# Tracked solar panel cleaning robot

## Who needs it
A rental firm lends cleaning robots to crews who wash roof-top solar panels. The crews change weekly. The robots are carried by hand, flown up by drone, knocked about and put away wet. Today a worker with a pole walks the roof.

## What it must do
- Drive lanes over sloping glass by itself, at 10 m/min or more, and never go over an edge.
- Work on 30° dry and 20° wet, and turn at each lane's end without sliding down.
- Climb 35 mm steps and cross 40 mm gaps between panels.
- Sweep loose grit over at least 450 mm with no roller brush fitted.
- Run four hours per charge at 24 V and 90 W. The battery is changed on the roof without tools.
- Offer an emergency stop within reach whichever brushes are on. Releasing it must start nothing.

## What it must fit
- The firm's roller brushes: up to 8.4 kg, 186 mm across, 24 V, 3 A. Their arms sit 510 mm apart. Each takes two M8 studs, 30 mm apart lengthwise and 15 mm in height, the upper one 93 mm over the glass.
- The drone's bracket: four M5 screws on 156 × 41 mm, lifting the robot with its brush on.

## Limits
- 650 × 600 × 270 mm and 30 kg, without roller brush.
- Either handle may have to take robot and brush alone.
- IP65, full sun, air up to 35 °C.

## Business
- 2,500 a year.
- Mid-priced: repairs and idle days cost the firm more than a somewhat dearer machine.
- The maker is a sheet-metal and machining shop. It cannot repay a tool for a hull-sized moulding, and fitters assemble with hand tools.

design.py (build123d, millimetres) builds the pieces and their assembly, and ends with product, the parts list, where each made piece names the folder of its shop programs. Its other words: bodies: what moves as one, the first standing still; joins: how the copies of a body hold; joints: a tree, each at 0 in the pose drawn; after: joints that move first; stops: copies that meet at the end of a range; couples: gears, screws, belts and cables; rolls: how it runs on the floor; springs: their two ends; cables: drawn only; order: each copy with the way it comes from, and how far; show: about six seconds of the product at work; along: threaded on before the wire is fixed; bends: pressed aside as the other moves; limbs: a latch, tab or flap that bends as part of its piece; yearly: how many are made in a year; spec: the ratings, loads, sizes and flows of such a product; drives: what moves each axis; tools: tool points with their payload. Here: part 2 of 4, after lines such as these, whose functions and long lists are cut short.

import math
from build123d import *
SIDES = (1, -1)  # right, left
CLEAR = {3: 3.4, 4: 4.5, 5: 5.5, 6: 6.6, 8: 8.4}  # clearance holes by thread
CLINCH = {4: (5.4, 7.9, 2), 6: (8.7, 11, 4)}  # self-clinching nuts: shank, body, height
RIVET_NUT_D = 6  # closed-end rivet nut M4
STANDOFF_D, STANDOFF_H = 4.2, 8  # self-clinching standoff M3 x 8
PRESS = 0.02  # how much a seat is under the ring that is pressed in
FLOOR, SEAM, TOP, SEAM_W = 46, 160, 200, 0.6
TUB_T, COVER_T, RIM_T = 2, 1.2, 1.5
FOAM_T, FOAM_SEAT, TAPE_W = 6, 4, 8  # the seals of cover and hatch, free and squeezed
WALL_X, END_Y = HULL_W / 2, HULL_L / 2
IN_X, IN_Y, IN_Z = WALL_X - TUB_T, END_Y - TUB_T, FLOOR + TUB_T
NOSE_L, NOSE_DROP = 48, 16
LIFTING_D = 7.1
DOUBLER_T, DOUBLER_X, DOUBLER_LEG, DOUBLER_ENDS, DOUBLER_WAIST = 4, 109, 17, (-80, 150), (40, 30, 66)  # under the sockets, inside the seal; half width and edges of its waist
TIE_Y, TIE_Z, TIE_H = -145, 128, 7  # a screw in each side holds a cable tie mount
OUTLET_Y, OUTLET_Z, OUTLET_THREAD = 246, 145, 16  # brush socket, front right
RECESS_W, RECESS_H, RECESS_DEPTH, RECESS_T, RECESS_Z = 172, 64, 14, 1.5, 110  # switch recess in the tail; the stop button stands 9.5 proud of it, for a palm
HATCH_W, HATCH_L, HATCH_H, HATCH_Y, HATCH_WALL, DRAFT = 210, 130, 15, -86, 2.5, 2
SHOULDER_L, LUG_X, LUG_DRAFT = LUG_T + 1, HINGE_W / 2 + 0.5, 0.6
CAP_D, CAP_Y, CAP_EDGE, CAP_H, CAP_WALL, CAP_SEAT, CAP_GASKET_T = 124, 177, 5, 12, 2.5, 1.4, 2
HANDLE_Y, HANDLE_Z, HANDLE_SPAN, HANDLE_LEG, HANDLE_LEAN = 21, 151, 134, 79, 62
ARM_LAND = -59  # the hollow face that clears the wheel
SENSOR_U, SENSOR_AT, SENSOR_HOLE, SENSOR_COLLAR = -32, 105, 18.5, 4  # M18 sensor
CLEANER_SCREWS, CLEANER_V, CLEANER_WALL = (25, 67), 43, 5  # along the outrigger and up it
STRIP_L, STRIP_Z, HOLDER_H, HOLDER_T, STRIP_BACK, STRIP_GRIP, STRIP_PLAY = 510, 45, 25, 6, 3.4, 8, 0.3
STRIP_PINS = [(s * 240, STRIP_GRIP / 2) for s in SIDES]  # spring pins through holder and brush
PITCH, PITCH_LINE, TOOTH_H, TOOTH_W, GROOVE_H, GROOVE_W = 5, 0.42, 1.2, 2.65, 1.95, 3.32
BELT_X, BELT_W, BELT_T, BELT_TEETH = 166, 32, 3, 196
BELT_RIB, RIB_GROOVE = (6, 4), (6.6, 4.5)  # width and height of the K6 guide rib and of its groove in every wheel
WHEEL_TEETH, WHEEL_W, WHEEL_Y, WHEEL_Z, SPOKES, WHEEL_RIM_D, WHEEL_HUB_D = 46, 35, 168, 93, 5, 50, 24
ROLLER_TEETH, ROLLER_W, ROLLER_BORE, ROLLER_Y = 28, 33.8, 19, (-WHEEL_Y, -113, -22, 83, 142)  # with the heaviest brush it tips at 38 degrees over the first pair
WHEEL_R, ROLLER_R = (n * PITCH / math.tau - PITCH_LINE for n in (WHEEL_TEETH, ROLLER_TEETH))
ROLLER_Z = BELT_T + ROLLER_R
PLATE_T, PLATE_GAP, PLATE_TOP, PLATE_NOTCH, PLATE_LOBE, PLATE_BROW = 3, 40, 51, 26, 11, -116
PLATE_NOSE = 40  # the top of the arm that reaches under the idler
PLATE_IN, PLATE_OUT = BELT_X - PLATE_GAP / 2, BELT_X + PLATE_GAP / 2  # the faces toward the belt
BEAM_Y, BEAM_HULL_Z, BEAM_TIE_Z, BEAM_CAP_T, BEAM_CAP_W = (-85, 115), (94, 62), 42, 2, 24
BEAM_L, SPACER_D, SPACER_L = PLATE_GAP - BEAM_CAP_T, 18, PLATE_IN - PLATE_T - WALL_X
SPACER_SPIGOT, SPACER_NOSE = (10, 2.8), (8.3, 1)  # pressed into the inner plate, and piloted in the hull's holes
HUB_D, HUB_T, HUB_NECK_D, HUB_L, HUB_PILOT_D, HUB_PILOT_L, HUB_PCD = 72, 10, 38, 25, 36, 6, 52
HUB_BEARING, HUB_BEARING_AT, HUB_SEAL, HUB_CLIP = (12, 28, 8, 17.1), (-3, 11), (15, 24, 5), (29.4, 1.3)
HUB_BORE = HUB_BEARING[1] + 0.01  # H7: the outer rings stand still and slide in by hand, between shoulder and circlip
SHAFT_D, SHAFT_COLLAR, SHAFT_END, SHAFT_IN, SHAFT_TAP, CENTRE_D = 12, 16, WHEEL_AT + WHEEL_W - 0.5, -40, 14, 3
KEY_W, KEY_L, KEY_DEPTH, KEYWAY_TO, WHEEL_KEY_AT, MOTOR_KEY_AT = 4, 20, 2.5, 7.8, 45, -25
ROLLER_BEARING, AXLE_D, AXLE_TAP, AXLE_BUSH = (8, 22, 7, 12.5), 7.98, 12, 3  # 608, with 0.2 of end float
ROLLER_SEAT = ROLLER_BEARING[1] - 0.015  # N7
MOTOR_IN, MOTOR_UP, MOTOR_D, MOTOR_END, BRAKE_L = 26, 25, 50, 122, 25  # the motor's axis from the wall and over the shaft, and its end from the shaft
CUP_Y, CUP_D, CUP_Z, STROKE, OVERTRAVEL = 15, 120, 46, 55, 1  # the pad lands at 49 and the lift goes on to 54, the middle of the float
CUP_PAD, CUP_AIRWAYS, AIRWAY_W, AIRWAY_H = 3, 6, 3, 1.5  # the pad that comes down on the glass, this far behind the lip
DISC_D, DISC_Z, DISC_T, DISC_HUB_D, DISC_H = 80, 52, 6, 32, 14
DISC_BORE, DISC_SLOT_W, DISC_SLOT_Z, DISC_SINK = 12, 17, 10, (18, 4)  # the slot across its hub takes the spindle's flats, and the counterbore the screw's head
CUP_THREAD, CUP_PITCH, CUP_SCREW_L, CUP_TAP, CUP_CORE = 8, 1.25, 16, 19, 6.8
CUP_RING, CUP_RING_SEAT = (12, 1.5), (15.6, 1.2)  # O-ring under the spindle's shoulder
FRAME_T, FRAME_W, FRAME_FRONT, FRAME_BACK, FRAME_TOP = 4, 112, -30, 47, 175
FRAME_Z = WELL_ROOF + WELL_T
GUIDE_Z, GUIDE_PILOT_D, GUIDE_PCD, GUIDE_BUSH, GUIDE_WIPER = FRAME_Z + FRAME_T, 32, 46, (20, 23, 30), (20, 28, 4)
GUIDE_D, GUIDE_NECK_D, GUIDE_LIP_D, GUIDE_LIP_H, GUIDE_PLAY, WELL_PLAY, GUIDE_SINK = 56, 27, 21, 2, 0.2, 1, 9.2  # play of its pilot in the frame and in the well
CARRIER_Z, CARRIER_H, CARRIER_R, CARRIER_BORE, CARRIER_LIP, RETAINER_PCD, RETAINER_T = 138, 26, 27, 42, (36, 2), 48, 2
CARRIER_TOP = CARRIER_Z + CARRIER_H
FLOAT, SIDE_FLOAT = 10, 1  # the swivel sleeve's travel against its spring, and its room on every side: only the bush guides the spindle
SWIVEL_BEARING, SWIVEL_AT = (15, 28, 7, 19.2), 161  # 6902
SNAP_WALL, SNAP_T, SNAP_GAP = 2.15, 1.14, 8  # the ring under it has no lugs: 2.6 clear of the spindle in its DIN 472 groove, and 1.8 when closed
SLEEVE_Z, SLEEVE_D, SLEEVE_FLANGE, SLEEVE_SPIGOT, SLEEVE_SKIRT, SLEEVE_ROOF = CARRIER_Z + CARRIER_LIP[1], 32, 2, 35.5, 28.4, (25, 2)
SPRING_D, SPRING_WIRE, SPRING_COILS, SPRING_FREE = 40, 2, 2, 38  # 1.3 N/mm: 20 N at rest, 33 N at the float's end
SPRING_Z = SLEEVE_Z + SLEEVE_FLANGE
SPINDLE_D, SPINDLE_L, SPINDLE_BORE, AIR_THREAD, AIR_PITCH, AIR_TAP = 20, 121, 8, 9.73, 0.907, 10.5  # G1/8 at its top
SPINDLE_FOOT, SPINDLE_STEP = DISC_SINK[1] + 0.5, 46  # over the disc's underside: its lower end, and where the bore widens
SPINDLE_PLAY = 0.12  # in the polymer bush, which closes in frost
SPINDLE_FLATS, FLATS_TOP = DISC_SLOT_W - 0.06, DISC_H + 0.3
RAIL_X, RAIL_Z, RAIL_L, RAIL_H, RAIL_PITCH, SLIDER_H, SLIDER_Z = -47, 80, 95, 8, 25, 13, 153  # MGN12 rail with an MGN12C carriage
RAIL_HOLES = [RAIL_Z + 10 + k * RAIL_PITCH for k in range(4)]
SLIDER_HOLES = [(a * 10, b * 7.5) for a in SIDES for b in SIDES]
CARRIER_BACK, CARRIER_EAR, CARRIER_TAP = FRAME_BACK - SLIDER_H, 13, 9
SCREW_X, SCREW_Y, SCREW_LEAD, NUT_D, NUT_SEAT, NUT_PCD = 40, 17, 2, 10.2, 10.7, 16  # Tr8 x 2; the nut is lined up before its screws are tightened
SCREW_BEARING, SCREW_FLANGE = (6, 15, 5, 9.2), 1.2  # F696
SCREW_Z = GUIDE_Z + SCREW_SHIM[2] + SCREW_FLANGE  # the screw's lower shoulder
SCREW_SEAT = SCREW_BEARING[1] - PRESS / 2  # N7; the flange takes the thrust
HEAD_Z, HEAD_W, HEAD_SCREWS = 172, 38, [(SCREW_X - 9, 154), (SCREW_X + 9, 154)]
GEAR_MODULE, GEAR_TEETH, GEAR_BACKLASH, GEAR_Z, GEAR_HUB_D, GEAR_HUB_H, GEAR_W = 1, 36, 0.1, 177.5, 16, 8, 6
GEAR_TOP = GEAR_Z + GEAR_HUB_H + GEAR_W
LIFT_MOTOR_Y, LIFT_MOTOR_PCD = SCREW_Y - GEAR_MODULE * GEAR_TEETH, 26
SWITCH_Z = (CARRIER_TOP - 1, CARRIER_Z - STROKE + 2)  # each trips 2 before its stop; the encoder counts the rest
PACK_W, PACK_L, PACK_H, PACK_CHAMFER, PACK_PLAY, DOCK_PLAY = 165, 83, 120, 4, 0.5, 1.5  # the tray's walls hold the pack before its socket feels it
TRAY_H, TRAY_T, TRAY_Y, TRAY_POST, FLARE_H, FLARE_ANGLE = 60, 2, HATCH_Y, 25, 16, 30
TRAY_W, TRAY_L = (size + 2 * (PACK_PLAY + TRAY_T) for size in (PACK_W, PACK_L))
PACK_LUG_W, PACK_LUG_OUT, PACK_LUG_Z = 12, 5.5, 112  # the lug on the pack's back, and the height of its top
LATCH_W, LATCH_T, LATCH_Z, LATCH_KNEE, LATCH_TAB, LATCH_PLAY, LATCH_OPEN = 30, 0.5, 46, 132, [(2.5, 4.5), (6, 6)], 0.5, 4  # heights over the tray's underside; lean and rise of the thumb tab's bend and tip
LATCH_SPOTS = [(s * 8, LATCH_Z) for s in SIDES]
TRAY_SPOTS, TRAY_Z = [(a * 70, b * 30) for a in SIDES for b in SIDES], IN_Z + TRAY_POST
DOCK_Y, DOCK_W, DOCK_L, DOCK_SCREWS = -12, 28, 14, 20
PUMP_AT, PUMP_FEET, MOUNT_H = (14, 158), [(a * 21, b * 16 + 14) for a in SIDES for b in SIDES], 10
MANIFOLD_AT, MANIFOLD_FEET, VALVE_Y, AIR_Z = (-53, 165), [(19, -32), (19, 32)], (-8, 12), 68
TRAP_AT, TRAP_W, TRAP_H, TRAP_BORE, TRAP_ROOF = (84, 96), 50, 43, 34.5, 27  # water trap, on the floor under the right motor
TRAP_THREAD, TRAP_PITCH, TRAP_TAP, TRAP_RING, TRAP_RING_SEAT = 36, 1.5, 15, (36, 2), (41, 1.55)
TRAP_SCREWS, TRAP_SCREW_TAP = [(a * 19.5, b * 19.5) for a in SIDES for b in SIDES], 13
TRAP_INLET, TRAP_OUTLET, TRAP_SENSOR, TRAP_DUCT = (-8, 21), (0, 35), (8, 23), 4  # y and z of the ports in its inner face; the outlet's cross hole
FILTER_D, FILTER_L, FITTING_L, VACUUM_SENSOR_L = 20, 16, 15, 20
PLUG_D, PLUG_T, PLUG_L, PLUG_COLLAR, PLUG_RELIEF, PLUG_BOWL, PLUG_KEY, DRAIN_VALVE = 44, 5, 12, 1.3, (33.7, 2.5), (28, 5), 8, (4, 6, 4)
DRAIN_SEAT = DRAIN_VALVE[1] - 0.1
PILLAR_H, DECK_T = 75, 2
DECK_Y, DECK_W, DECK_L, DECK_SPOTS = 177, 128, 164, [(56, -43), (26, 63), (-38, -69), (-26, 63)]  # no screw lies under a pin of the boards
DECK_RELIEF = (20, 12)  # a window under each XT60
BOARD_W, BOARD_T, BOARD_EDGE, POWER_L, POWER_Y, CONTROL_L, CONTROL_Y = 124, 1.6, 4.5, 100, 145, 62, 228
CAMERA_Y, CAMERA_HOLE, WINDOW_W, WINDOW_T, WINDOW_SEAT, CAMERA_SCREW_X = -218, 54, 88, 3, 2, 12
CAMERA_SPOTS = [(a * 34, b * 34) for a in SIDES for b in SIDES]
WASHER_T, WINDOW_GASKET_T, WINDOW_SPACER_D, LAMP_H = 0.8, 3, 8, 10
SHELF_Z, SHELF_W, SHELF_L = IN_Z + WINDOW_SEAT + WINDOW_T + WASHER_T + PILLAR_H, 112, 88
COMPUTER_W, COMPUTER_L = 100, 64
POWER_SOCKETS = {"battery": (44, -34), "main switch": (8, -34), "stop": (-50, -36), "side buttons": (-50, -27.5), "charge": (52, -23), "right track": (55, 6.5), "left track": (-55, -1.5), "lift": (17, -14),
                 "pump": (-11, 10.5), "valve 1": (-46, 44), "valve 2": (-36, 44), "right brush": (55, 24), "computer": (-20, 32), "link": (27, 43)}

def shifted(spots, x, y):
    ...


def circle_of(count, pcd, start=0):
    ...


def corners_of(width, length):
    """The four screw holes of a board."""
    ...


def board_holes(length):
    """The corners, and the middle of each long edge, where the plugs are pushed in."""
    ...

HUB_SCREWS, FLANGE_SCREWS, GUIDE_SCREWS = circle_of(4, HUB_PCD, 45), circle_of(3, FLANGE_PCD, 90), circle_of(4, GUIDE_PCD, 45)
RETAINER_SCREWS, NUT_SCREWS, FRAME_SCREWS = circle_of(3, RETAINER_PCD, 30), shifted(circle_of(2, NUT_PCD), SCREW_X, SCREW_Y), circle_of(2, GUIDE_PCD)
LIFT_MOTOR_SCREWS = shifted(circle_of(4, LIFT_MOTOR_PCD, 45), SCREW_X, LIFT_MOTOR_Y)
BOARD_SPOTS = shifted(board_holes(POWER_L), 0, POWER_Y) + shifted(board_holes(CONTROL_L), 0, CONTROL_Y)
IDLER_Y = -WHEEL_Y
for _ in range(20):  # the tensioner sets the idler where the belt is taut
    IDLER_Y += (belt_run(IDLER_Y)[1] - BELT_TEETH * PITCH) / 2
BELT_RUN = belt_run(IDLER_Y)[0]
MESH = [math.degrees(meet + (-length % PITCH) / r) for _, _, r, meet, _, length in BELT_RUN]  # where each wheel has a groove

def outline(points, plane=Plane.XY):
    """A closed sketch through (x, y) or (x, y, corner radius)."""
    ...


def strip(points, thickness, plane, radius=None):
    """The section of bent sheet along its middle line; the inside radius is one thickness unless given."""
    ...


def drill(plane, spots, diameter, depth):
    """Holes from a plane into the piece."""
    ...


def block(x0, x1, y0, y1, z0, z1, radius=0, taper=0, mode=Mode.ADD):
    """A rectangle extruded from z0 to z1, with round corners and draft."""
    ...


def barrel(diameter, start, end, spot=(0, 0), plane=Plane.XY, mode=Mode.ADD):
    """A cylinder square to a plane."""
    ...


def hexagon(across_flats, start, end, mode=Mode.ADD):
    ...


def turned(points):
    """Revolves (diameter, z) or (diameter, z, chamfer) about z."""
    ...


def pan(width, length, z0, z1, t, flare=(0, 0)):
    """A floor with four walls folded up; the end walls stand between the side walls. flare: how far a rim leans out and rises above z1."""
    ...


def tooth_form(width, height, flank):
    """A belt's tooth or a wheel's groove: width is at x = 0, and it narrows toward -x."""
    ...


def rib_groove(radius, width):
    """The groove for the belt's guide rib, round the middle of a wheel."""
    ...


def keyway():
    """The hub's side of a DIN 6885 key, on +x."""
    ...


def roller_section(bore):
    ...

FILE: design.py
def make_road_wheel():
    seat, depth = ROLLER_SEAT, ROLLER_BEARING[2]
    with BuildPart() as roller:
        extrude(roller_section(ROLLER_BORE), amount=ROLLER_W)
        drill(Plane.XY, [(0, 0)], seat, -depth)
        drill(Plane.XY.offset(ROLLER_W), [(0, 0)], seat, depth)
        chamfer([e for e in roller.edges().filter_by(GeomType.CIRCLE) if abs(e.radius - seat / 2) < 0.01 and abs(e.arc_center.Z - ROLLER_W / 2) > ROLLER_W / 2 - 1], 0.5)
        rib_groove(ROLLER_R, ROLLER_W)
    return roller.part


def make_road_axle():
    d, length = AXLE_D, PLATE_GAP
    with BuildPart() as axle:
        turned([(0, AXLE_TAP), (5, AXLE_TAP), (5, 0), (d, 0, 0.4), (d, length, 0.4), (5, length), (5, length - AXLE_TAP), (0, length - AXLE_TAP)])
    return axle.part


def make_track_plate(inner):
    """Drawn as seen from the right. The inner one has two ears that reach up the beams"""
    low, (first, _, *middle, last) = ROLLER_Z - PLATE_LOBE, ROLLER_Y
    edge = [(PLATE_BROW, PLATE_TOP, 3), (PLATE_BROW - 10, PLATE_NOSE, 4), (first - PLATE_LOBE, PLATE_NOSE, 10), (first - PLATE_LOBE, low, 10), (PLATE_BROW + 12, low, 3), (PLATE_BROW + 24, PLATE_NOTCH, 4)]
    for y in middle:
        edge += [(y - 18, PLATE_NOTCH, 4), (y - 10, low, 4), (y + 10, low, 4), (y + 18, PLATE_NOTCH, 4)]
    edge += [(last - 30, PLATE_NOTCH, 4), (last - 20, low, 3), (last + PLATE_LOBE, low, 10), (last + PLATE_LOBE, 34, 8), (last, PLATE_TOP, 3)]
    for y in BEAM_Y[::-1] if inner else ():
        half, high = BEAM_CAP_W / 2, BEAM_HULL_Z[0] + 10
        edge += [(y + half, PLATE_TOP, 3), (y + half, high, 8), (y - half, high, 8), (y - half, PLATE_TOP, 3)]
    face = Plane.XY.offset(PLATE_T)
    with BuildPart() as plate:
        extrude(outline(edge), amount=PLATE_T, dir=(0, 0, 1))
        drill(face, [(y, ROLLER_Z) for y in ROLLER_Y], CLEAR[5], PLATE_T)
        drill(face, [(y, BEAM_TIE_Z) for y in BEAM_Y], CLEAR[6], PLATE_T)
        if inner:
            drill(face, [(y, z) for y in BEAM_Y for z in BEAM_HULL_Z], SPACER_SPIGOT[0], PLATE_T)
    return plate.part


BEAM_HOLES = [(0, z - BEAM_TIE_Z) for z in (BEAM_TIE_Z, *BEAM_HULL_Z)]


def beam_section():
    """A web with three bolt ports and a flange that sheds grit past the road wheels."""
    with BuildSketch() as sketch:
        Rectangle(4, BEAM_HOLES[1][1], align=(Align.CENTER, Align.MIN))
        with Locations(*BEAM_HOLES):
            Circle(7)
        with Locations((0, 10)):
            SlotOverall(46, 3.5)
        with Locations((0, 10)):
            Rectangle(9, 12)
        with Locations(*BEAM_HOLES):
            Circle(CLEAR[6] / 2, mode=Mode.SUBTRACT)
    return sketch.sketch


def make_track_beam():
    with BuildPart() as beam:
        extrude(beam_section(), amount=BEAM_L)
    return beam.part


def make_beam_cap():
    half, high = BEAM_CAP_W / 2, BEAM_HOLES[1][1] + 10
    with BuildPart() as cap:
        extrude(outline([(-half, -9, 8), (half, -9, 8), (half, high, 8), (-half, high, 8)]), amount=BEAM_CAP_T)
        drill(Plane.XY.offset(BEAM_CAP_T), BEAM_HOLES, CLEAR[6], BEAM_CAP_T)
    return cap.part


def make_beam_spacer():
    """z = 0 is the hull's side."""
    (nose, nose_l), spigot, end = SPACER_NOSE, SPACER_SPIGOT[0] + 2 * PRESS, SPACER_L + SPACER_SPIGOT[1]
    with BuildPart() as spacer:
        turned([(CLEAR[6], -nose_l), (nose, -nose_l, 0.3), (nose, 0), (SPACER_D, 0, 0.5), (SPACER_D, SPACER_L, 0.5), (spigot, SPACER_L), (spigot, end, 0.4), (CLEAR[6], end)])
    return spacer.part


def make_belt():
    """Bought: corded polyurethane with a black rubber tread, drawn in y and z as it lies on the wheels. Its notched V rib keeps it under the road wheels in a turn, and is drawn plain and square"""
    def loop(lift):
        point = lambda w, a: (w[0] + (w[2] + lift) * math.cos(a), w[1] + (w[2] + lift) * math.sin(a))
        ends = [w for w in BELT_RUN if w[4] - w[3] > 0.01]
        with BuildSketch() as sketch:
            with BuildLine():
                for wheel, following in zip(ends, ends[1:] + ends[:1]):
                    ThreePointArc(point(wheel, wheel[3]), point(wheel, (wheel[3] + wheel[4]) / 2), point(wheel, wheel[4]))
                    Line(point(wheel, wheel[4]), point(following, following[3]))
            make_face()
        return sketch.sketch

    places = []
    for k in range(BELT_TEETH):
        y, z, r, meet, leave, start = [w for w in BELT_RUN if w[5] <= k * PITCH][-1]
        angle = min(meet + (k * PITCH - start) / r, leave)
        places.append(Location((y, z), math.degrees(angle)) * Location((r - PITCH_LINE, k * PITCH - start - (angle - meet) * r)))
    outside, inside, crest = loop(BELT_T - PITCH_LINE), loop(-PITCH_LINE), loop(-PITCH_LINE - BELT_RIB[1])
    with BuildPart() as belt:
        with BuildSketch():
            add(outside)
            add(inside, mode=Mode.SUBTRACT)
            with Locations(*places):
                Polygon(*tooth_form(TOOTH_W, TOOTH_H, 20), align=None)
        extrude(amount=BELT_W / 2, both=True)
        with BuildSketch():
            add(outside)
            add(crest, mode=Mode.SUBTRACT)
        extrude(amount=BELT_RIB[0] / 2, both=True)
    return belt.part


# ---------------------------------------------------------------- suction pivot; x and y are measured from the cup's axis
def make_lift_frame():
    t, back = FRAME_T, FRAME_BACK + FRAME_T / 2
    with BuildPart() as frame:
        extrude(strip([(FRAME_FRONT, t / 2), (back, t / 2), (back, FRAME_TOP - FRAME_Z)], t, Plane.YZ), amount=FRAME_W / 2, both=True)
        foot, wall = Plane.XY.offset(t), Plane((0, FRAME_BACK, -FRAME_Z), x_dir=(1, 0, 0), z_dir=(0, -1, 0))
        drill(foot, [(0, 0)], GUIDE_PILOT_D + GUIDE_PLAY, t)
        drill(foot, GUIDE_SCREWS, CLEAR[4], t)
        with Locations(Plane.XY.rotated((180, 0, 0))):
            with Locations(*FRAME_SCREWS):
                CounterSinkHole(CLEAR[4] / 2, GUIDE_SINK / 2, t, counter_sink_angle=90)
        drill(foot, [(SCREW_X, SCREW_Y)], SCREW_SEAT, t)
        drill(wall, [(RAIL_X, z) for z in RAIL_HOLES], 3, t)
        drill(wall, [(0, z) for z in SWITCH_Z], 8, t)
        drill(wall, HEAD_SCREWS, CLEAR[4], t)
    return frame.part


def make_lift_head():
    """Carries the lead screw's upper bearing and the lift motor."""
    t, back = FRAME_T, FRAME_BACK - FRAME_T / 2
    with BuildPart() as head:
        extrude(strip([(LIFT_MOTOR_Y - 18, t / 2), (back, t / 2), (back, -26)], t, Plane.YZ.offset(SCREW_X)), amount=HEAD_W / 2, both=True)
        top = Plane.XY.offset(t)
        drill(top, [(SCREW_X, SCREW_Y)], SCREW_SEAT, t)
        drill(top, [(SCREW_X, LIFT_MOTOR_Y)], 14, t)
        drill(top, LIFT_MOTOR_SCREWS, CLEAR[3], t)
        drill(Plane((0, FRAME_BACK - t, -HEAD_Z), x_dir=(1, 0, 0), z_dir=(0, -1, 0)), HEAD_SCREWS, 4, t)
    return head.part


def carrier_outline():
    """A boss round the swivel sleeve, an ear on the rail's side and an arm for the nut."""
    r, ear, left, right = CARRIER_R, CARRIER_BACK - CARRIER_EAR, RAIL_X - 15, SCREW_X + 13
    return outline([(left, CARRIER_BACK, 2), (left, ear, 2), (-r, ear, 6.5), (-r, -r, r - 0.01), (r, -r, r - 0.01), (r, SCREW_Y - 9, 6.5), (right, SCREW_Y - 9, 6), (right, SCREW_Y + 9, 6), (r, SCREW_Y + 9, 6.5), (r - 8, CARRIER_BACK, 4)][::-1])


def make_carrier():
    """It lifts the swivel sleeve on its lip and presses it down through the spring, and takes no side load."""
    top, (lip, lip_h) = Plane.XY.offset(CARRIER_H), CARRIER_LIP
    with BuildPart() as carrier:
        extrude(carrier_outline(), amount=CARRIER_H, dir=(0, 0, 1))
        drill(top, [(0, 0)], lip, CARRIER_H)
        drill(top, [(0, 0)], CARRIER_BORE, CARRIER_H - lip_h)
        chamfer([e for e in carrier.edges().filter_by(GeomType.CIRCLE).group_by(Axis.Z)[-1] if abs(e.radius - CARRIER_BORE / 2) < 0.01], 0.5)
        drill(top, [(SCREW_X, SCREW_Y)], NUT_SEAT, CARRIER_H)
        drill(top, RETAINER_SCREWS + NUT_SCREWS, 3, CARRIER_TAP)
        drill(Plane.XZ.offset(-CARRIER_BACK), shifted(SLIDER_HOLES, RAIL_X, SLIDER_Z - CARRIER_Z), CLEAR[3], -CARRIER_EAR)
    return carrier.part


def make_retainer():
    """The spring's upper seat, and the float's stop."""
    with BuildPart() as ring:
        with BuildSketch():
            Circle(CARRIER_R - 1)
            with Locations(*RETAINER_SCREWS):
                Circle(5)
            Circle(SLEEVE_D / 2 + SIDE_FLOAT, mode=Mode.SUBTRACT)
        extrude(amount=RETAINER_T)
        drill(Plane.XY.offset(RETAINER_T), RETAINER_SCREWS, CLEAR[3], RETAINER_T)
    return ring.part


SLEEVE_SEAT = SWIVEL_AT - SLEEVE_Z  # where its bearing begins
SLEEVE_H = SLEEVE_SEAT + SWIVEL_BEARING[2] + SLEEVE_ROOF[1]


def make_swivel_sleeve():
    """Holds the swivel bearing in an H7 seat, over a snap ring. Its skirt goes down round the guide's neck, and its spigot centres the spring."""
    flange, seat, (groove, wide), (roof, roof_t) = CARRIER_BORE - 2 * SIDE_FLOAT, HUB_BORE, HUB_CLIP, SLEEVE_ROOF
    shoulder, skirt = CARRIER_TOP - FLOAT - SLEEVE_Z, SLEEVE_SEAT - 4
    with BuildPart() as sleeve:
        turned([(SLEEVE_SKIRT, 0, 0.5), (flange, 0, 0.3), (flange, SLEEVE_FLANGE), (SLEEVE_SPIGOT, SLEEVE_FLANGE), (SLEEVE_SPIGOT, shoulder, 0.3), (SLEEVE_D, shoulder), (SLEEVE_D, SLEEVE_H, 0.5),
                (roof, SLEEVE_H), (roof, SLEEVE_H - roof_t), (seat, SLEEVE_H - roof_t), (seat, SLEEVE_SEAT), (groove, SLEEVE_SEAT), (groove, SLEEVE_SEAT - wide), (seat, SLEEVE_SEAT - wide),
                (seat, skirt + 0.7), (SLEEVE_SKIRT, skirt)])
    return sleeve.part


def make_float_spring():
    with BuildPart() as spring:
        add(make_ring(SPRING_D - 2 * SPRING_WIRE, SPRING_D, CARRIER_TOP - SPRING_Z))
    return spring.part


GUIDE_LOW, GUIDE_T = DISC_Z + DISC_H + OVERTRAVEL - GUIDE_Z, CARRIER_Z - STROKE - GUIDE_Z  # its foot and its flange are the lift's stops
BUSH_LOW, BUSH_HIGH = GUIDE_LOW + GUIDE_WIPER[2], GUIDE_LOW + GUIDE_WIPER[2] + GUIDE_BUSH[2]
GUIDE_HIGH = BUSH_HIGH + GUIDE_LIP_H


def make_spindle_guide():
    """The bush goes in from below against a lip, and the wiper's steel case shuts it in. The bush takes all of the cup's side load: 9 MPa in a turn on 30 degrees."""
    pilot = GUIDE_PILOT_D
    with BuildPart() as guide:
        turned([(GUIDE_WIPER[1], GUIDE_LOW, 0.3), (pilot, GUIDE_LOW, 0.5), (pilot, 0), (GUIDE_D, 0, 0.5), (GUIDE_D, GUIDE_T, 0.5), (GUIDE_NECK_D, GUIDE_T), (GUIDE_NECK_D, GUIDE_HIGH, 0.5),
                (GUIDE_LIP_D, GUIDE_HIGH, 0.5), (GUIDE_LIP_D, BUSH_HIGH), (GUIDE_BUSH[1], BUSH_HIGH), (GUIDE_BUSH[1], BUSH_LOW, 0.5), (GUIDE_WIPER[1], BUSH_LOW)])
        drill(Plane.XY.offset(GUIDE_T), GUIDE_SCREWS + FRAME_SCREWS, 4, GUIDE_T)
    return guide.part


SPINDLE_CLIP, SPINDLE_GROOVE = SWIVEL_AT + SWIVEL_BEARING[2] - DISC_Z, (14.3, 1.1)  # DIN 471 groove, over the bearing


def make_spindle():
    """Hollow, for the vacuum; z = 0 is the disc's underside. Two flats at its foot take the bush's drag both ways (7 N m, 98 MPa), so none of it reaches
    the M8 screw that draws the disc on. G1/8 for the rotary elbow."""
    d, pilot, seat, shoulder = SPINDLE_D - SPINDLE_PLAY, DISC_BORE - 0.04, SWIVEL_BEARING[0] + 0.006, SPINDLE_CLIP - SWIVEL_BEARING[2]
    (groove, wide), tapped = SPINDLE_GROOVE, SPINDLE_FOOT + CUP_TAP
    with BuildPart() as spindle:
        turned([(CUP_THREAD, SPINDLE_FOOT), (pilot, SPINDLE_FOOT, 0.5), (pilot, DISC_SLOT_Z), (d, DISC_SLOT_Z, 0.5), (d, shoulder, 0.5), (seat, shoulder),
                (seat, SPINDLE_CLIP), (groove, SPINDLE_CLIP), (groove, SPINDLE_CLIP + wide), (seat, SPINDLE_CLIP + wide), (seat, SPINDLE_L, 0.5),
                (AIR_THREAD, SPINDLE_L), (AIR_THREAD, SPINDLE_L - AIR_TAP), (SPINDLE_BORE, SPINDLE_L - AIR_TAP), (SPINDLE_BORE, SPINDLE_STEP),
                (CUP_CORE, SPINDLE_STEP - 0.2), (CUP_CORE, tapped), (CUP_THREAD, tapped)])
        for s in SIDES:
            block(-SPINDLE_D / 2, SPINDLE_D / 2, s * SPINDLE_FLATS / 2, s * SPINDLE_D, SPINDLE_FOOT, FLATS_TOP, mode=Mode.SUBTRACT)
    return spindle.part


def make_cup_disc():
    (seat, depth), (sink, sunk) = CUP_RING_SEAT, DISC_SINK
    with BuildPart() as disc:
        turned([(sink, 0), (DISC_D, 0), (DISC_D, DISC_T), (DISC_HUB_D, DISC_T), (DISC_HUB_D, DISC_H, 0.5), (seat, DISC_H), (seat, DISC_SLOT_Z - depth),
                (DISC_BORE, DISC_SLOT_Z - depth), (DISC_BORE, sunk), (sink, sunk)])
        block(-DISC_HUB_D, DISC_HUB_D, -DISC_SLOT_W / 2, DISC_SLOT_W / 2, DISC_SLOT_Z, DISC_H, mode=Mode.SUBTRACT)
    return disc.part


CUP_SEAT = DISC_Z - CUP_Z


def cup_hollow():
    """The air under the cup: a cone inside the lip, and airways across the pad to the spindle."""
    roof = CUP_PAD + AIRWAY_H
    with BuildPart() as hollow:
        turned([(0, 0), (CUP_D - 2, 0), (DISC_D + 4, roof), (DISC_D - 3, roof), (DISC_D - 4, CUP_PAD), (DISC_SINK[0] + 4, CUP_PAD), (DISC_SINK[0] + 3, CUP_SEAT), (0, CUP_SEAT)])
        with BuildSketch():
            with PolarLocations(DISC_D / 4 + 2, CUP_AIRWAYS):
                Rectangle(DISC_D / 2 - 4, AIRWAY_W + 0.5)
        extrude(amount=roof, taper=4)
    return hollow.part


def make_suction_cup():
    """Silicone, bonded to the disc's underside and rim; z = 0 is its lip. The pad seats on glass 5 higher or lower than the tracks, so the vacuum loads neither lift nor tracks."""
    hollow = cup_hollow()
    with BuildPart() as cup:
        turned([(0, 0), (0, CUP_SEAT), (DISC_D, CUP_SEAT), (DISC_D, CUP_SEAT + DISC_T), (DISC_D + 5, CUP_SEAT + DISC_T), (DISC_D + 6, CUP_SEAT + 2.5), (CUP_D - 0.4, 1), (CUP_D, 0)])
        add(hollow, mode=Mode.SUBTRACT)
    return cup.part


def gear_section():
    """Involute teeth, 20 degrees, one of them on +x."""
    pitch, pressure = GEAR_MODULE * GEAR_TEETH / 2, math.radians(20)
    base, tip, root = pitch * math.cos(pressure), pitch + GEAR_MODULE, pitch - 1.25 * GEAR_MODULE
    involute = lambda r: math.tan(math.acos(base / r)) - math.acos(base / r)
    half = lambda r: (math.pi * GEAR_MODULE - 2 * GEAR_BACKLASH) / (4 * pitch) + involute(pitch) - involute(max(r, base))
    flank = lambda r, s: (r * math.cos(half(r)), s * r * math.sin(half(r)))
    with BuildSketch() as tooth:
        with BuildLine():
            for s in SIDES:
                ThreePointArc(flank(base, s), flank(pitch, s), flank(tip, s))
            ThreePointArc(flank(tip, 1), (tip, 0), flank(tip, -1))
            Polyline(flank(base, 1), flank(root - 0.3, 1), flank(root - 0.3, -1), flank(base, -1))
        make_face()
    with BuildSketch() as sketch:
        Circle(root)
        with PolarLocations(0, GEAR_TEETH):
            add(tooth.sketch)
    return sketch.sketch


def make_lift_gear():
    teeth = gear_section().moved(Location((0, 0, GEAR_HUB_H)))
    with BuildPart() as gear:
        turned([(0, 0), (GEAR_HUB_D, 0, 0.5), (GEAR_HUB_D, GEAR_HUB_H), (0, GEAR_HUB_H)])
        extrude(teeth, amount=GEAR_W, dir=(0, 0, 1))
        drill(Plane.XY, [(0, 0)], SCREW_BEARING[0], -GEAR_HUB_H - GEAR_W)
        chamfer([e for e in gear.edges().filter_by(GeomType.CIRCLE).group_by(Axis.Z)[0] if e.radius < 4], 0.3)
        drill(Plane.YZ, [(0, GEAR_HUB_H / 2)], 4, -GEAR_HUB_D)
    return gear.part


# ---------------------------------------------------------------- water trap; z = 0 is the inside of the floor
def make_trap_body():
    """The cup's air enters off centre, sheds its water and leaves through the filter in the roof. The sensor is on the cup's side of the filter, so a blocked one reads as no grip."""
    half, (seat, depth) = TRAP_W / 2, TRAP_RING_SEAT
    ports = Plane.YZ.offset(-half)
    with BuildPart() as body:
        block(-half, half, -half, half, 0, TRAP_H)
        for diameter, deep in ((seat, depth), (TRAP_THREAD, TRAP_TAP), (TRAP_BORE, TRAP_ROOF), (AIR_THREAD, TRAP_ROOF + AIR_TAP)):
            drill(Plane.XY, [(0, 0)], diameter, -deep)
        drill(Plane.XY, TRAP_SCREWS, 4, -TRAP_SCREW_TAP)
        drill(ports, [TRAP_INLET], AIR_THREAD, -0.7 * half)
        drill(ports, [TRAP_SENSOR], 5, -0.7 * half)
        drill(ports, [TRAP_OUTLET], AIR_THREAD, -AIR_TAP)
        drill(ports, [TRAP_OUTLET], TRAP_DUCT, -half)
    return body.part


def make_trap_plug():
    """The trap's bowl. A key takes it out from under the hull, and the filter after it. Vacuum shuts the valve in its floor, and each release blows the water out through it."""
    (neck, run_out), (bowl, floor), (drain, _, seat_h) = PLUG_RELIEF, PLUG_BOWL, DRAIN_VALVE
    with BuildPart() as plug:
        turned([(DRAIN_SEAT, -PLUG_T), (PLUG_D, -PLUG_T, 1), (PLUG_D, 0), (TRAP_THREAD, 0), (TRAP_THREAD, PLUG_COLLAR), (neck, PLUG_COLLAR), (neck, PLUG_COLLAR + run_out), (TRAP_THREAD, PLUG_COLLAR + run_out),
                (TRAP_THREAD, PLUG_L, 1), (bowl, PLUG_L), (bowl, floor), (drain, floor), (drain, seat_h), (DRAIN_SEAT, seat_h)])
        hexagon(PLUG_KEY + 0.1, -PLUG_T, 0, Mode.SUBTRACT)
    return plug.part


# ---------------------------------------------------------------- battery tray, decks, window and boards
def make_battery_tray():
    """Its flared rim catches the pack wherever the opening lets it through."""
    with BuildPart() as tray:
        pan(TRAY_W, TRAY_L, 0, TRAY_H, TRAY_T, (FLARE_H * math.tan(math.radians(FLARE_ANGLE)), FLARE_H))
        block(-LATCH_W / 2 - 2, LATCH_W / 2 + 2, 0, TRAY_L, TRAY_H - 2 * TRAY_T, TRAY_H + 2 * FLARE_H, mode=Mode.SUBTRACT)
        drill(Plane.XZ.offset(-TRAY_L / 2), LATCH_SPOTS, 3, -TRAY_T)
        block(-DOCK_W / 2 - 0.2, DOCK_W / 2 + 0.2, DOCK_Y - DOCK_L / 2 - 0.2, DOCK_Y + DOCK_L / 2 + 0.2, 0, TRAY_T, 2, mode=Mode.SUBTRACT)
        drill(Plane.XY, TRAY_SPOTS, CLEAR[4], -TRAY_T)
        drill(Plane.XY, [(s * DOCK_SCREWS, DOCK_Y) for s in SIDES], CLEAR[3], -TRAY_T)
    return tray.part


def make_battery_latch():
    """A leaf on the tray's back (y = 0). Its window snaps over the pack's lug, so the pack pulls it straight. Its tab rises through the cover's opening, 16 over the pack,
    with its edge curled away from the thumb."""
    middle, top = LATCH_T / 2, TRAY_T + PACK_LUG_Z + LATCH_PLAY
    run = [(middle, LATCH_Z - 6), (middle, LATCH_KNEE), *shifted(LATCH_TAB, middle, LATCH_KNEE)]
    with BuildPart() as latch:
        extrude(strip(run, LATCH_T, Plane.YZ, 4 * LATCH_T), amount=LATCH_W / 2, both=True)
        with BuildSketch(Plane.XZ):
            with Locations((0, top)):
                RectangleRounded(PACK_LUG_W + 4, 14, 1, align=(Align.CENTER, Align.MAX))
            with Locations(*LATCH_SPOTS):
                Circle(CLEAR[3] / 2)
        extrude(amount=-LATCH_T, mode=Mode.SUBTRACT)
    return latch.part

def make_board_deck():
    with BuildPart() as deck:
        block(-DECK_W / 2, DECK_W / 2, -DECK_L / 2, DECK_L / 2, 0, DECK_T, 4)
        drill(Plane.XY, DECK_SPOTS, CLEAR[4], -DECK_T)
        drill(Plane.XY, shifted(BOARD_SPOTS, 0, -DECK_Y), STANDOFF_D, -DECK_T)
        with BuildSketch():
            with Locations(*shifted([POWER_SOCKETS["battery"], POWER_SOCKETS["main switch"]], 0, POWER_Y - DECK_Y)):
                RectangleRounded(*DECK_RELIEF, 3)
        extrude(amount=DECK_T, mode=Mode.SUBTRACT)
    return deck.part


def make_camera_shelf():
    with BuildPart() as shelf:
        block(-SHELF_W / 2, SHELF_W / 2, -SHELF_L / 2, SHELF_L / 2, 0, DECK_T, 4)
        drill(Plane.XY, CAMERA_SPOTS, CLEAR[4], -DECK_T)
        drill(Plane.XY, corners_of(COMPUTER_W, COMPUTER_L), STANDOFF_D, -DECK_T)
        drill(Plane.XY, [(s * CAMERA_SCREW_X, 0) for s in SIDES], CLEAR[3], -DECK_T)
    return shelf.part


def make_window(thickness=WINDOW_T):
    with BuildPart() as window:
        block(-WINDOW_W / 2, WINDOW_W / 2, -WINDOW_W / 2, WINDOW_W / 2, 0, thickness, 8)
        drill(Plane.XY, CAMERA_SPOTS, CLEAR[4], -thickness)
    return window.part


def make_window_gasket():
    """Sponge, squeezed a third when the window seats on its spacers."""
    with BuildPart() as gasket:
        add(make_window(WINDOW_GASKET_T))
        drill(Plane.XY, [(0, 0)], CAMERA_HOLE, -WINDOW_GASKET_T)
        drill(Plane.XY, CAMERA_SPOTS, WINDOW_SPACER_D + 0.4, -WINDOW_GASKET_T)
    return gasket.part


def make_board(length):
    with BuildPart() as board:
        block(-BOARD_W / 2, BOARD_W / 2, -length / 2, length / 2, 0, BOARD_T)
        drill(Plane.XY, board_holes(length), 3.2, -BOARD_T)
    return board.part


# ---------------------------------------------------------------- standard parts
def make_cap_screw(d, length):
    """ISO 4762."""
    head, key = {3: (5.5, 2.5), 4: (7, 3), 5: (8.5, 4), 6: (10, 5)}[d]
    with BuildPart() as screw:
        turned([(0, -length), (d, -length, 0.12 * d), (d, 0), (head, 0), (head, d, 0.08 * d), (0, d)])
        hexagon(key, 0.45 * d, d, Mode.SUBTRACT)
    return screw.part


def make_button_screw(d, length):
    """ISO 7380."""
    head, key = {3: (5.7, 2), 4: (7.6, 2.5), 5: (9.5, 3), 6: (10.5, 4)}[d]
    with BuildPart() as screw:
        turned([(0, -length), (d, -length, 0.12 * d), (d, 0), (head, 0), (head, 0.08 * d), (0.9 * head, 0.22 * d), (0.5 * head, 0.55 * d), (0, 0.55 * d)])
        hexagon(key, 0.2 * d, d, Mode.SUBTRACT)
    return screw.part


def make_hexagon_bolt(d, length):
    """ISO 4017, where only a spanner has room."""
    with BuildPart() as bolt:
        turned([(0, -length), (d, -length, 0.12 * d), (d, 0), (0, 0)])
        hexagon(d + 3, 0, 0.7 * d)
    return bolt.part


def make_countersunk_screw(length):
    """ISO 10642 M4."""
    with BuildPart() as screw:
        turned([(0, -length), (4, -length, 0.4), (4, -2.48), (8.96, 0), (0, 0)])
        hexagon(2.5, -1.8, 0, Mode.SUBTRACT)
    return screw.part


def make_set_screw(d, length):
    with BuildPart() as screw:
        turned([(0, -length), (d, -length, 0.12 * d), (d, 0), (0, 0)])
        hexagon(d / 2, -2, 0, Mode.SUBTRACT)
    return screw.part


def make_tapping_screw(d, length):
    with BuildPart() as screw:
        turned([(0, -length), (0.2 * d, -length), (d, 0.8 * d - length), (d, 0), (1.9 * d, 0), (1.9 * d, 0.83 * d, 0.3 * d), (0, 0.83 * d)])
    return screw.part


def make_shoulder_screw():
    with BuildPart() as screw:
        turned([(0, -SHOULDER_L - 7), (3, -SHOULDER_L - 7, 0.3), (3, -SHOULDER_L), (4, -SHOULDER_L), (4, 0), (7, 0), (7, 2.5, 0.4), (0, 2.5)])
        hexagon(2, 0.8, 2.5, Mode.SUBTRACT)
    return screw.part


def make_nut(d, across_flats, height, collar=0):
    """A hexagon nut or pillar; with a collar, a nylon-insert nut."""
    with BuildPart() as nut:
        hexagon(across_flats, 0, height)
        if collar:
            barrel(0.9 * across_flats, height, height + collar)
        barrel(d, 0, height + collar, mode=Mode.SUBTRACT)
    return nut.part


def make_ring(bore, outside, height):
    """Washers, seals, bushes and standoffs."""
    with BuildPart() as ring:
        turned([(bore, 0), (outside, 0), (outside, height), (bore, height)])
    return ring.part


def make_o_ring(bore, cord):
    with BuildPart() as ring:
        Torus((bore + cord) / 2, cord / 2)
    return ring.part


def make_bearing(sizes, flange=0):
    """The inner and the outer ring."""
    bore, outside, width, split = sizes
    rim = [(outside, width - flange), (outside + 2, width - flange), (outside + 2, width)] if flange else [(outside, width, 0.3)]
    with BuildPart() as outer:
        turned([(split + 0.1, 0), (outside, 0, 0.3), *rim, (split + 0.1, width)])
    return make_ring(bore, split, width), outer.part


def make_circlip(bore, outside, thickness, offset=0):
    with BuildPart() as clip:
        barrel(outside, 0, thickness)
        barrel(bore, 0, thickness, (offset, 0), mode=Mode.SUBTRACT)
        block(0, outside, -2.5, 2.5, 0, thickness, mode=Mode.SUBTRACT)
    return clip.part


def make_snap_ring():
    """Its ends are cut on the slant, for a pick."""
    r, half = HUB_CLIP[0] / 2, SNAP_GAP / 2
    with BuildPart() as ring:
        add(make_ring(2 * (r - SNAP_WALL), 2 * r, SNAP_T))
        extrude(outline([(r - SNAP_WALL - half - 1, 0), *((r, s * (SNAP_WALL + half + 1)) for s in (-1, 1))]), amount=SNAP_T, mode=Mode.SUBTRACT)
    return ring.part


def make_clinch_nut(d):
    shank, body, height = CLINCH[d]
    with BuildPart() as nut:
        turned([(d, -0.9), (shank, -0.9), (shank, 0), (body, 0), (body, height), (d, height)])
    return nut.part


def make_rivet_nut():
    """As set in the rim, whose outside is z = 0; its head is the seat for the cover."""
    head, d = TUB_T - COVER_T, RIVET_NUT_D
    with BuildPart() as nut:
        turned([(0, -13), (d, -13, 0.8), (d, -RIM_T - 1.5), (d + 1.6, -RIM_T - 1.5), (d + 1.6, -RIM_T), (d, -RIM_T), (d, 0), (9, 0), (9, head), (4.6, head), (4.6, -3.5), (4, -3.5), (4, -11.5), (0, -11.5)])
    return nut.part


def make_stud(d, length):
    with BuildPart() as stud:
        turned([(0, 0), (d, 0), (d, length, min(0.12 * d, 0.6)), (0, length)])
    return stud.part


def make_lifting_socket():
    """Welded into the doubler, whose top is z = 0."""
    with BuildPart() as socket:
        turned([(0, -12), (12, -12, 1), (12, -DOUBLER_T), (LIFTING_D - 0.2, -DOUBLER_T), (LIFTING_D - 0.2, 0), (5, 0), (5, -10), (0, -10)])
    return socket.part


def make_key():
    with BuildPart() as key:
        with BuildSketch(Plane.YZ.offset(SHAFT_D / 2 - KEY_DEPTH)):
            SlotOverall(KEY_L, KEY_W, rotation=90)
        extrude(amount=KEY_W)
    return key.part


def make_gland():
    with BuildPart() as gland:
        turned([(5, -8), (12, -8), (12, 5.5), (16.7, 5.5), (16.7, 22, 2.3), (5, 22)])
        hexagon(15, 0, 3.5)
        barrel(5, 0, 3.5, mode=Mode.SUBTRACT)
    return gland.part


# ---------------------------------------------------------------- bought units
def make_sealing_tape():
    """Stuck under the cover's top, all round, and squeezed a third by the rim's edge"""
    slope, x, y = math.atan2(NOSE_DROP, NOSE_L), IN_X + 0.3, IN_Y + 0.3
    under = lambda t: [(-END_Y, TOP - NOSE_DROP - t / math.cos(slope)), (NOSE_L - END_Y + t * math.tan(slope / 2), TOP - t), (END_Y, TOP - t)]
    with BuildPart() as tape:
        block(-x, x, -y, y, SEAM, TOP, 1)
        block(TAPE_W - x, x - TAPE_W, TAPE_W - y, y - TAPE_W, SEAM, TOP, mode=Mode.SUBTRACT)
        extrude(outline(under(COVER_T + FOAM_T) + under(COVER_T)[::-1], Plane.YZ), amount=WALL_X, both=True, mode=Mode.INTERSECT)
    return tape.part


def make_wire_saddle():
    """z = 0 is its adhesive pad"""
    with BuildPart() as saddle:
        block(-2.5, 2.5, -11, 11, 0, 30)
        block(-2.5, 2.5, -9.5, 9.5, 1.5, 28.5, mode=Mode.SUBTRACT)
        block(-2.5, 2.5, -0.4, 0.4, 28.5, 30, mode=Mode.SUBTRACT)
        block(-10, 10, -11, 11, 0, 1.5, 2)
    return saddle.part


def make_tie_mount():
    """z = 0 is the hull's wall"""
    with BuildPart() as mount:
        block(-5, 5, -5, 5, 0, TIE_H, 1.5)
        drill(Plane.XY, [(0, 0)], 4, -TIE_H)
    return mount.part


def make_strip_brush():
    """Nylon tufts in a steel back; z = 0 is the holder's lower edge. They are 2.5 longer than drawn and trail on the glass"""
    tufts, back = 102, STRIP_BACK / 2
    tips = [(STRIP_L * (k / (2 * tufts) - 0.5), -STRIP_Z + (0 if k % 2 else 2)) for k in range(2 * tufts + 1)]
    with BuildPart() as brush:
        extrude(outline([(0.4 - back, 0), (back - 0.4, 0), (back, STRIP_GRIP), (-back, STRIP_GRIP)], Plane.YZ), amount=STRIP_L / 2, both=True)
        extrude(outline([*tips, (STRIP_L / 2, 0), (-STRIP_L / 2, 0)], Plane.XZ), amount=back - 0.4, both=True)
        drill(Plane.XZ.offset(back), STRIP_PINS, 2.1, STRIP_BACK)
    return brush.part


def make_track_cleaner():
    """A block brush that sweeps the tread at the idler; its bristles are 3 longer than drawn, for the idler's travel"""
    half, reach = (CLEANER_SCREWS[1] - CLEANER_SCREWS[0]) / 2, END_Y + ARM_LAND + IDLER_Y - WHEEL_R - BELT_T
    with BuildPart() as cleaner:
        block(-half - 5, half + 5, -7, 7, 0, 5, 2)
        block(-BELT_W / 2, BELT_W / 2, -5, 5, 5, reach)
        drill(Plane.XY, [(s * half, 0) for s in SIDES], CLEAR[3], -5)
    return cleaner.part


def make_track_motor(hand):
    """Right-angle gearmotor: z = 0 is its flange, z runs into the hull along its output, the motor lies toward the nose (-x)"""
    axis = (MOTOR_UP, MOTOR_IN)
    with BuildPart() as motor:
        block(-32, 32, -32, 38, 0, 42, 9)
        barrel(32, -32, 36, axis, Plane.YZ)
        barrel(MOTOR_D - 3, -40, -32, axis, Plane.YZ)
        barrel(MOTOR_D, -MOTOR_END, -40, axis, Plane.YZ)
        barrel(MOTOR_D - 4, -MOTOR_END - BRAKE_L, -MOTOR_END, axis, Plane.YZ)  # spring-applied brake
        barrel(42, -MOTOR_END - BRAKE_L - 20, -MOTOR_END - BRAKE_L, axis, Plane.YZ)  # encoder cap
        drill(Plane.XY, [(0, 0)], HUB_PILOT_D, -5)
        drill(Plane.XY, [(0, 0)], 20.2, -42)
        drill(Plane.XY, HUB_SCREWS, 5, -12)
        if hand < 0:
            mirror(about=Plane.YZ, mode=Mode.REPLACE)
    return motor.part


def make_track_motor_output():
    with BuildPart() as quill:
        add(make_ring(SHAFT_D, 20, 36))
        extrude(keyway(), amount=36, mode=Mode.SUBTRACT)
    return quill.part


def make_lift_motor():
    with BuildPart() as motor:
        turned([(0, -80), (28, -80, 1), (28, -68), (30, -68), (30, -30), (32, -30), (32, 0), (13.9, 0), (13.9, 2), (6.2, 2), (6.2, -8), (0, -8)])
        drill(Plane.XY, circle_of(4, LIFT_MOTOR_PCD, 45), 3, 6)
    return motor.part


def make_lift_motor_shaft():
    with BuildPart() as shaft:
        barrel(5.98, -7.8, GEAR_TOP - HEAD_Z)
        block(2.5, 4, -3, 3, GEAR_Z - HEAD_Z, GEAR_TOP - HEAD_Z, mode=Mode.SUBTRACT)
    return shaft.part


def make_lead_screw():
    """Rolled Tr8 x 2 with finished ends; z as in the robot."""
    low, high = SCREW_Z, HEAD_Z - SCREW_FLANGE
    with BuildPart() as screw:
        turned([(0, low - 4.8), (5.98, low - 4.8, 0.4), (5.98, low), (8, low), (8, high), (5.98, high), (5.98, GEAR_TOP, 0.4), (0, GEAR_TOP)])
        block(2.5, 4, -3, 3, GEAR_Z, GEAR_TOP, mode=Mode.SUBTRACT)
    return screw.part


def make_lead_nut():
    with BuildPart() as nut:
        turned([(8.1, -10), (NUT_D, -10), (NUT_D, 0), (22, 0), (22, 3.5), (NUT_D, 3.5), (NUT_D, 5), (8.1, 5)])
        drill(Plane.XY, circle_of(2, NUT_PCD), 3.5, -3.5)
    return nut.part


def make_rail():
    """z = 0 is its seat; y is the robot's height."""
    with BuildPart() as rail:
        block(-6, 6, RAIL_Z, RAIL_Z + RAIL_L, 0, RAIL_H)
        drill(Plane.XY.offset(RAIL_H), [(0, z) for z in RAIL_HOLES], 3.5, RAIL_H)
        drill(Plane.XY.offset(RAIL_H), [(0, z) for z in RAIL_HOLES], 6, 4.5)
    return rail.part


def make_carriage():
    with BuildPart() as carriage:
        block(-13.5, 13.5, -17.3, 17.3, 3, SLIDER_H)
        block(-6.03, 6.03, -18, 18, 0, RAIL_H + 0.03, mode=Mode.SUBTRACT)
        drill(Plane.XY.offset(SLIDER_H), SLIDER_HOLES, 3, 3.5)
    return carriage.part


def make_lift_switch():
    """Inductive, M8 x 1; z = 0 is the frame's back."""
    with BuildPart() as switch:
        turned([(0, -15.5), (8, -15.5, 0.4), (8, 12), (5, 12), (5, 15), (0, 15)])
    return switch.part


def make_elbow_stem():
    with BuildPart() as stem:
        turned([(4, -7), (AIR_THREAD, -7), (AIR_THREAD, 0), (8, 0), (8, 9), (10, 9), (10, 12), (4, 12)])
        hexagon(13, 0, 5)
        barrel(4, 0, 5, mode=Mode.SUBTRACT)
    return stem.part


def make_elbow_body():
    """The fixed half of the rotary elbow, with a 6 mm push-in port."""
    with BuildPart() as body:
        barrel(14, 5.2, 21)
        barrel(11, 0, 20, (0, 14), Plane.YZ)
        barrel(8.1, 5.2, 9, mode=Mode.SUBTRACT)
        barrel(10.1, 8.95, 12.05, mode=Mode.SUBTRACT)
        barrel(4, 12, 17, mode=Mode.SUBTRACT)
        barrel(4, 0, 20, (0, 14.5), Plane.YZ, Mode.SUBTRACT)
    return body.part


def make_battery():
    """Its feet stand on the tray, the floating contacts in its pocket take the socket, and the lug on its back takes the latch."""
    w, l, high, foot = PACK_W / 2, PACK_L / 2, PACK_H, 3.5
    lug = [(l, PACK_LUG_Z), (l + PACK_LUG_OUT, PACK_LUG_Z), (l + PACK_LUG_OUT, PACK_LUG_Z - 2), (l, PACK_LUG_Z - 17)]
    with BuildPart() as battery:
        block(-w, w, -l, l, foot, high, 5)
        chamfer(battery.edges().group_by(Axis.Z)[0], PACK_CHAMFER)
        for s in SIDES:
            block(s * 35, s * 55, 6 - l, l - 6, 0, foot)
        extrude(outline(lug, Plane.YZ), amount=PACK_LUG_W / 2, both=True)
        extrude(strip([(-50, high), (-50, high + 22), (50, high + 22), (50, high)], 6, Plane.XZ), amount=9, both=True)
        block(-DOCK_W / 2 - DOCK_PLAY, DOCK_W / 2 + DOCK_PLAY, DOCK_Y - DOCK_L / 2 - DOCK_PLAY, DOCK_Y + DOCK_L / 2 + DOCK_PLAY, foot, 13.5 + DOCK_PLAY, 2, mode=Mode.SUBTRACT)
    return battery.part


def make_battery_socket():
    with BuildPart() as socket:
        block(-DOCK_W / 2, DOCK_W / 2, -DOCK_L / 2, DOCK_L / 2, -16, 15.5, 2)
        chamfer(socket.edges().group_by(Axis.Z)[-1], 1.5)
        block(-DOCK_SCREWS - 5, DOCK_SCREWS + 5, -DOCK_L / 2, DOCK_L / 2, -4, 0, 2)
        drill(Plane.XY, [(s * DOCK_SCREWS, 0) for s in SIDES], 3, 4)
    return socket.part


PUMP_PORTS, EXHAUST_X = (-33, -17), 6


def make_pump():
    """Diaphragm head toward the nose, both ports toward the manifold; z = 0 is the underside of its foot."""
    with BuildPart() as pump:
        block(-27, 27, -8, 36, 0, 2.5, 3)
        block(-17, 17, -42, -8, 0, 44, 4)
        barrel(28, -40, 8, (0, 16), Plane.XZ)
        for y in PUMP_PORTS:
            barrel(6, -25, -17, (y, AIR_Z - IN_Z - MOUNT_H), Plane.YZ)
        drill(Plane.XY, PUMP_FEET, CLEAR[4], -2.5)
    return pump.part


def make_pump_mount():
    with BuildPart() as mount:
        turned([(4, 0), (15, 0), (15, MOUNT_H), (4, MOUNT_H), (4, MOUNT_H + 10), (0, MOUNT_H + 10), (0, 4.5), (4, 4.5)])
    return mount.part


def make_manifold():
    """Joins the pump's inlet and outlet, through the two valves, to the cup's line or to the hose that leads outside."""
    with BuildPart() as manifold:
        block(-12, 12, -46, 42, 0, 30)
        block(12, 26, -40, 40, 0, 3)
        for y in PUMP_PORTS:
            barrel(6, 12, 20, (y + PUMP_AT[1] - MANIFOLD_AT[1], AIR_Z - IN_Z), Plane.YZ)
        barrel(6, -42, -48, (EXHAUST_X, AIR_Z - IN_Z), Plane.XZ)
        barrel(10, 46, 48, (0, AIR_Z - IN_Z), Plane.XZ)  # push-in port for the trap's hose
        drill(Plane.XY, MANIFOLD_FEET, CLEAR[4], -3)
        drill(Plane.XY.offset(30), [(s * 8, y) for y in VALVE_Y for s in SIDES], 3, 8)
    return manifold.part


def make_valve():
    with BuildPart() as valve:
        block(-12, 12, -8, 8, 0, 10)
        block(-4.5, 4.5, -8, 8, 10, 14)
        block(-4.5, 4.5, -8, 8, 14, 30, 2)
        drill(Plane.XY, [(s * 8, 0) for s in SIDES], CLEAR[3], -10)
    return valve.part


def make_vacuum_sensor():
    with BuildPart() as sensor:
        turned([(0, -5), (5, -5), (5, 0), (11, 0), (11, VACUUM_SENSOR_L, 1), (0, VACUUM_SENSOR_L)])
        hexagon(12, 0, 5)
    return sensor.part


def make_filter():
    """A porous thimble with a key socket in its end."""
    with BuildPart() as body:
        turned([(6, -5.5), (AIR_THREAD, -5.5), (AIR_THREAD, 0), (FILTER_D, 0), (FILTER_D, FILTER_L, 1), (0, FILTER_L), (0, FILTER_L - 5), (FILTER_D - 4, FILTER_L - 5), (FILTER_D - 4, 2), (6, 2)])
        hexagon(PLUG_KEY, FILTER_L - 3, FILTER_L, Mode.SUBTRACT)
    return body.part


def make_hose_fitting():
    """Round, with a key socket in its bore."""
    with BuildPart() as fitting:
        turned([(0, -5.5), (AIR_THREAD, -5.5), (AIR_THREAD, 0), (13, 0), (13, FITTING_L, 1), (6, FITTING_L), (6, 2), (0, 2)])
        hexagon(4, -5.5, 2, Mode.SUBTRACT)
    return fitting.part


def make_hollow_screw():
    head, high = DISC_SINK[0] - 1, DISC_SINK[1]
    with BuildPart() as screw:
        turned([(4, -CUP_SCREW_L), (CUP_THREAD, -CUP_SCREW_L, 0.8), (CUP_THREAD, 0), (head, 0), (head, high, 0.5), (4, high)])
        hexagon(5, 1, high, Mode.SUBTRACT)
    return screw.part


def make_edge_sensor():
    """Ultrasonic, M18 x 1; z = 0 is the collar's seat, and the face looks down, flush with the collar."""
    with BuildPart() as sensor:
        turned([(0, -SENSOR_COLLAR), (18, -SENSOR_COLLAR), (18, 32, 0.6), (8, 32), (8, 36), (0, 36)])
        hexagon(24, -SENSOR_COLLAR, 0)
    return sensor.part


def make_brush_socket():
    """A two-pole socket and its long sealing cap; z = 0 is the hull's side."""
    with BuildPart() as socket:
        turned([(0, -20), (12, -20), (12, -14), (OUTLET_THREAD, -14), (OUTLET_THREAD, 0), (23, 0), (23, 7), (25, 8), (25, 26, 1.5), (20, 26), (20, 49), (21.5, 50), (21.5, 60, 1.5), (0, 60)])
    return socket.part


def make_stop_button():
    with BuildPart() as button:
        turned([(0, -34), (21, -34), (21, -12), (22, -12), (22, 0), (28, 0), (28, 6), (16, 6), (16, 13), (40, 15), (40, 24, 3), (0, 24)])
    return button.part


def make_reset_button():
    with BuildPart() as button:
        turned([(0, -20), (10, -20), (10, -10), (12, -10), (12, 0), (17, 0), (17, 2, 0.8), (10, 2), (10, 4), (0, 4)])
    return button.part


def make_main_switch():
    with BuildPart() as switch:
        turned([(0, -30), (20, -30), (20, -12), (22, -12), (22, 0), (25, 0), (25, 3, 1), (17, 3), (17, 4.5), (0, 4.5)])
    return switch.part


def make_charge_socket():
    with BuildPart() as socket:
        turned([(0, -16), (9, -16), (9, -10), (12, -10), (12, 0), (18, 0), (18, 14, 1), (0, 14)])
    return socket.part


def make_vent():
    with BuildPart() as vent:
        turned([(0, -9), (12, -9), (12, 0), (17, 0), (17, 7, 1.5), (0, 7)])
    return vent.part


def make_silencer():
    """The pump blows out and draws in through it, so the hull's own air stays apart."""
    with BuildPart() as silencer:
        turned([(0, -14.5), (10, -14.5), (10, -9), (12, -9), (12, 0), (15, 0), (15, 4), (11, 4), (9, 12), (0, 12)])
    return silencer.part


def make_camera():
    """Hangs from the shelf (z = 0) and looks down through a glare hood, inside the lamp on the window."""
    with BuildPart() as camera:
        block(-17, 17, -17, 17, -34, 0, 3)
        turned([(0, -34), (18, -34), (18, -52), (28, -57), (28, -60), (24, -60), (24, -74), (22, -74), (16, -58), (0, -58)])
        drill(Plane.XY, [(s * CAMERA_SCREW_X, 0) for s in SIDES], 3, 6)
    return camera.part


def make_computer():
    with BuildPart() as computer:
        block(-COMPUTER_W / 2, COMPUTER_W / 2, -COMPUTER_L / 2, COMPUTER_L / 2, 0, BOARD_T, 3)
        block(-22, 22, -20, 20, BOARD_T, 5)
        for x in range(-21, 22, 6):  # heat sink
            block(x - 0.8, x + 0.8, -20, 20, 5, 20)
        for y in (-18, 2):  # sockets
            block(-50, -34, y, y + 15, BOARD_T, 12)
        block(36, 50, -8, 8, BOARD_T, 9)
        drill(Plane.XY, corners_of(COMPUTER_W, COMPUTER_L), 3.2, -BOARD_T)
    return computer.part


def make_antenna():
    with BuildPart() as antenna:
        turned([(0, 0), (50, 0), (50, 5, 1), (0, 5)])
    return antenna.part


# ---------------------------------------------------------------- places
UP, DOWN, NOSE, TAIL = (0, 0, 1), (0, 0, -1), (0, -1, 0), (0, 1, 0)


def facing(x, y, z, way):
    """A place whose z axis points that way."""
    return Plane((x, y, z), x_dir=(0, 1, 0) if way[0] else (1, 0, 0), z_dir=way).location


def across(side, x, y, z, turn=0, out=1):
    """A place x from the middle on that side. Its z axis points outward (inward with out = -1), its x axis to the tail, turned up by turn."""
    return Plane((side * x, y, z), x_dir=(0, math.cos(math.radians(turn)), math.sin(math.radians(turn))), z_dir=(side * out, 0, 0)).location


HUBS = [across(s, WALL_X, y, WHEEL_Z) for s in SIDES for y in (WHEEL_Y, IDLER_Y)]  # right drive, right idler, left drive, left idler
WHEELS = [across(s, WALL_X, y, WHEEL_Z, turn) for s in SIDES for y, turn in zip((WHEEL_Y, IDLER_Y), MESH)]
AXLES = [across(s, PLATE_IN, y, ROLLER_Z, turn) for s in SIDES for y, turn in zip(ROLLER_Y, MESH[2:])]
BEAMS = [(s, y) for s in SIDES for y in BEAM_Y]
ARMS = [(1, 1), (-1, -1), (1, -1), (-1, 1)]  # side and end: two of one hand, two of the other
LIFT = Location((0, CUP_Y, 0))
BACK_WALL = facing(0, CUP_Y + FRAME_BACK, 0, NOSE)
RECESS = Plane((0, IN_Y - RECESS_DEPTH, RECESS_Z), x_dir=(-1, 0, 0), z_dir=TAIL).location
HATCH, CAP = Location((0, HATCH_Y, TOP)), Location((0, CAP_Y, TOP))
HANDLES = [Location((s * WALL_X, HANDLE_Y, HANDLE_Z), 90 - 90 * s) for s in SIDES]
MANIFOLD, PUMP = Location((*MANIFOLD_AT, IN_Z)), Location((*PUMP_AT, IN_Z + MOUNT_H))
TRAP = Location((*TRAP_AT, IN_Z))
FLIP = Rot(180, 0, 0)
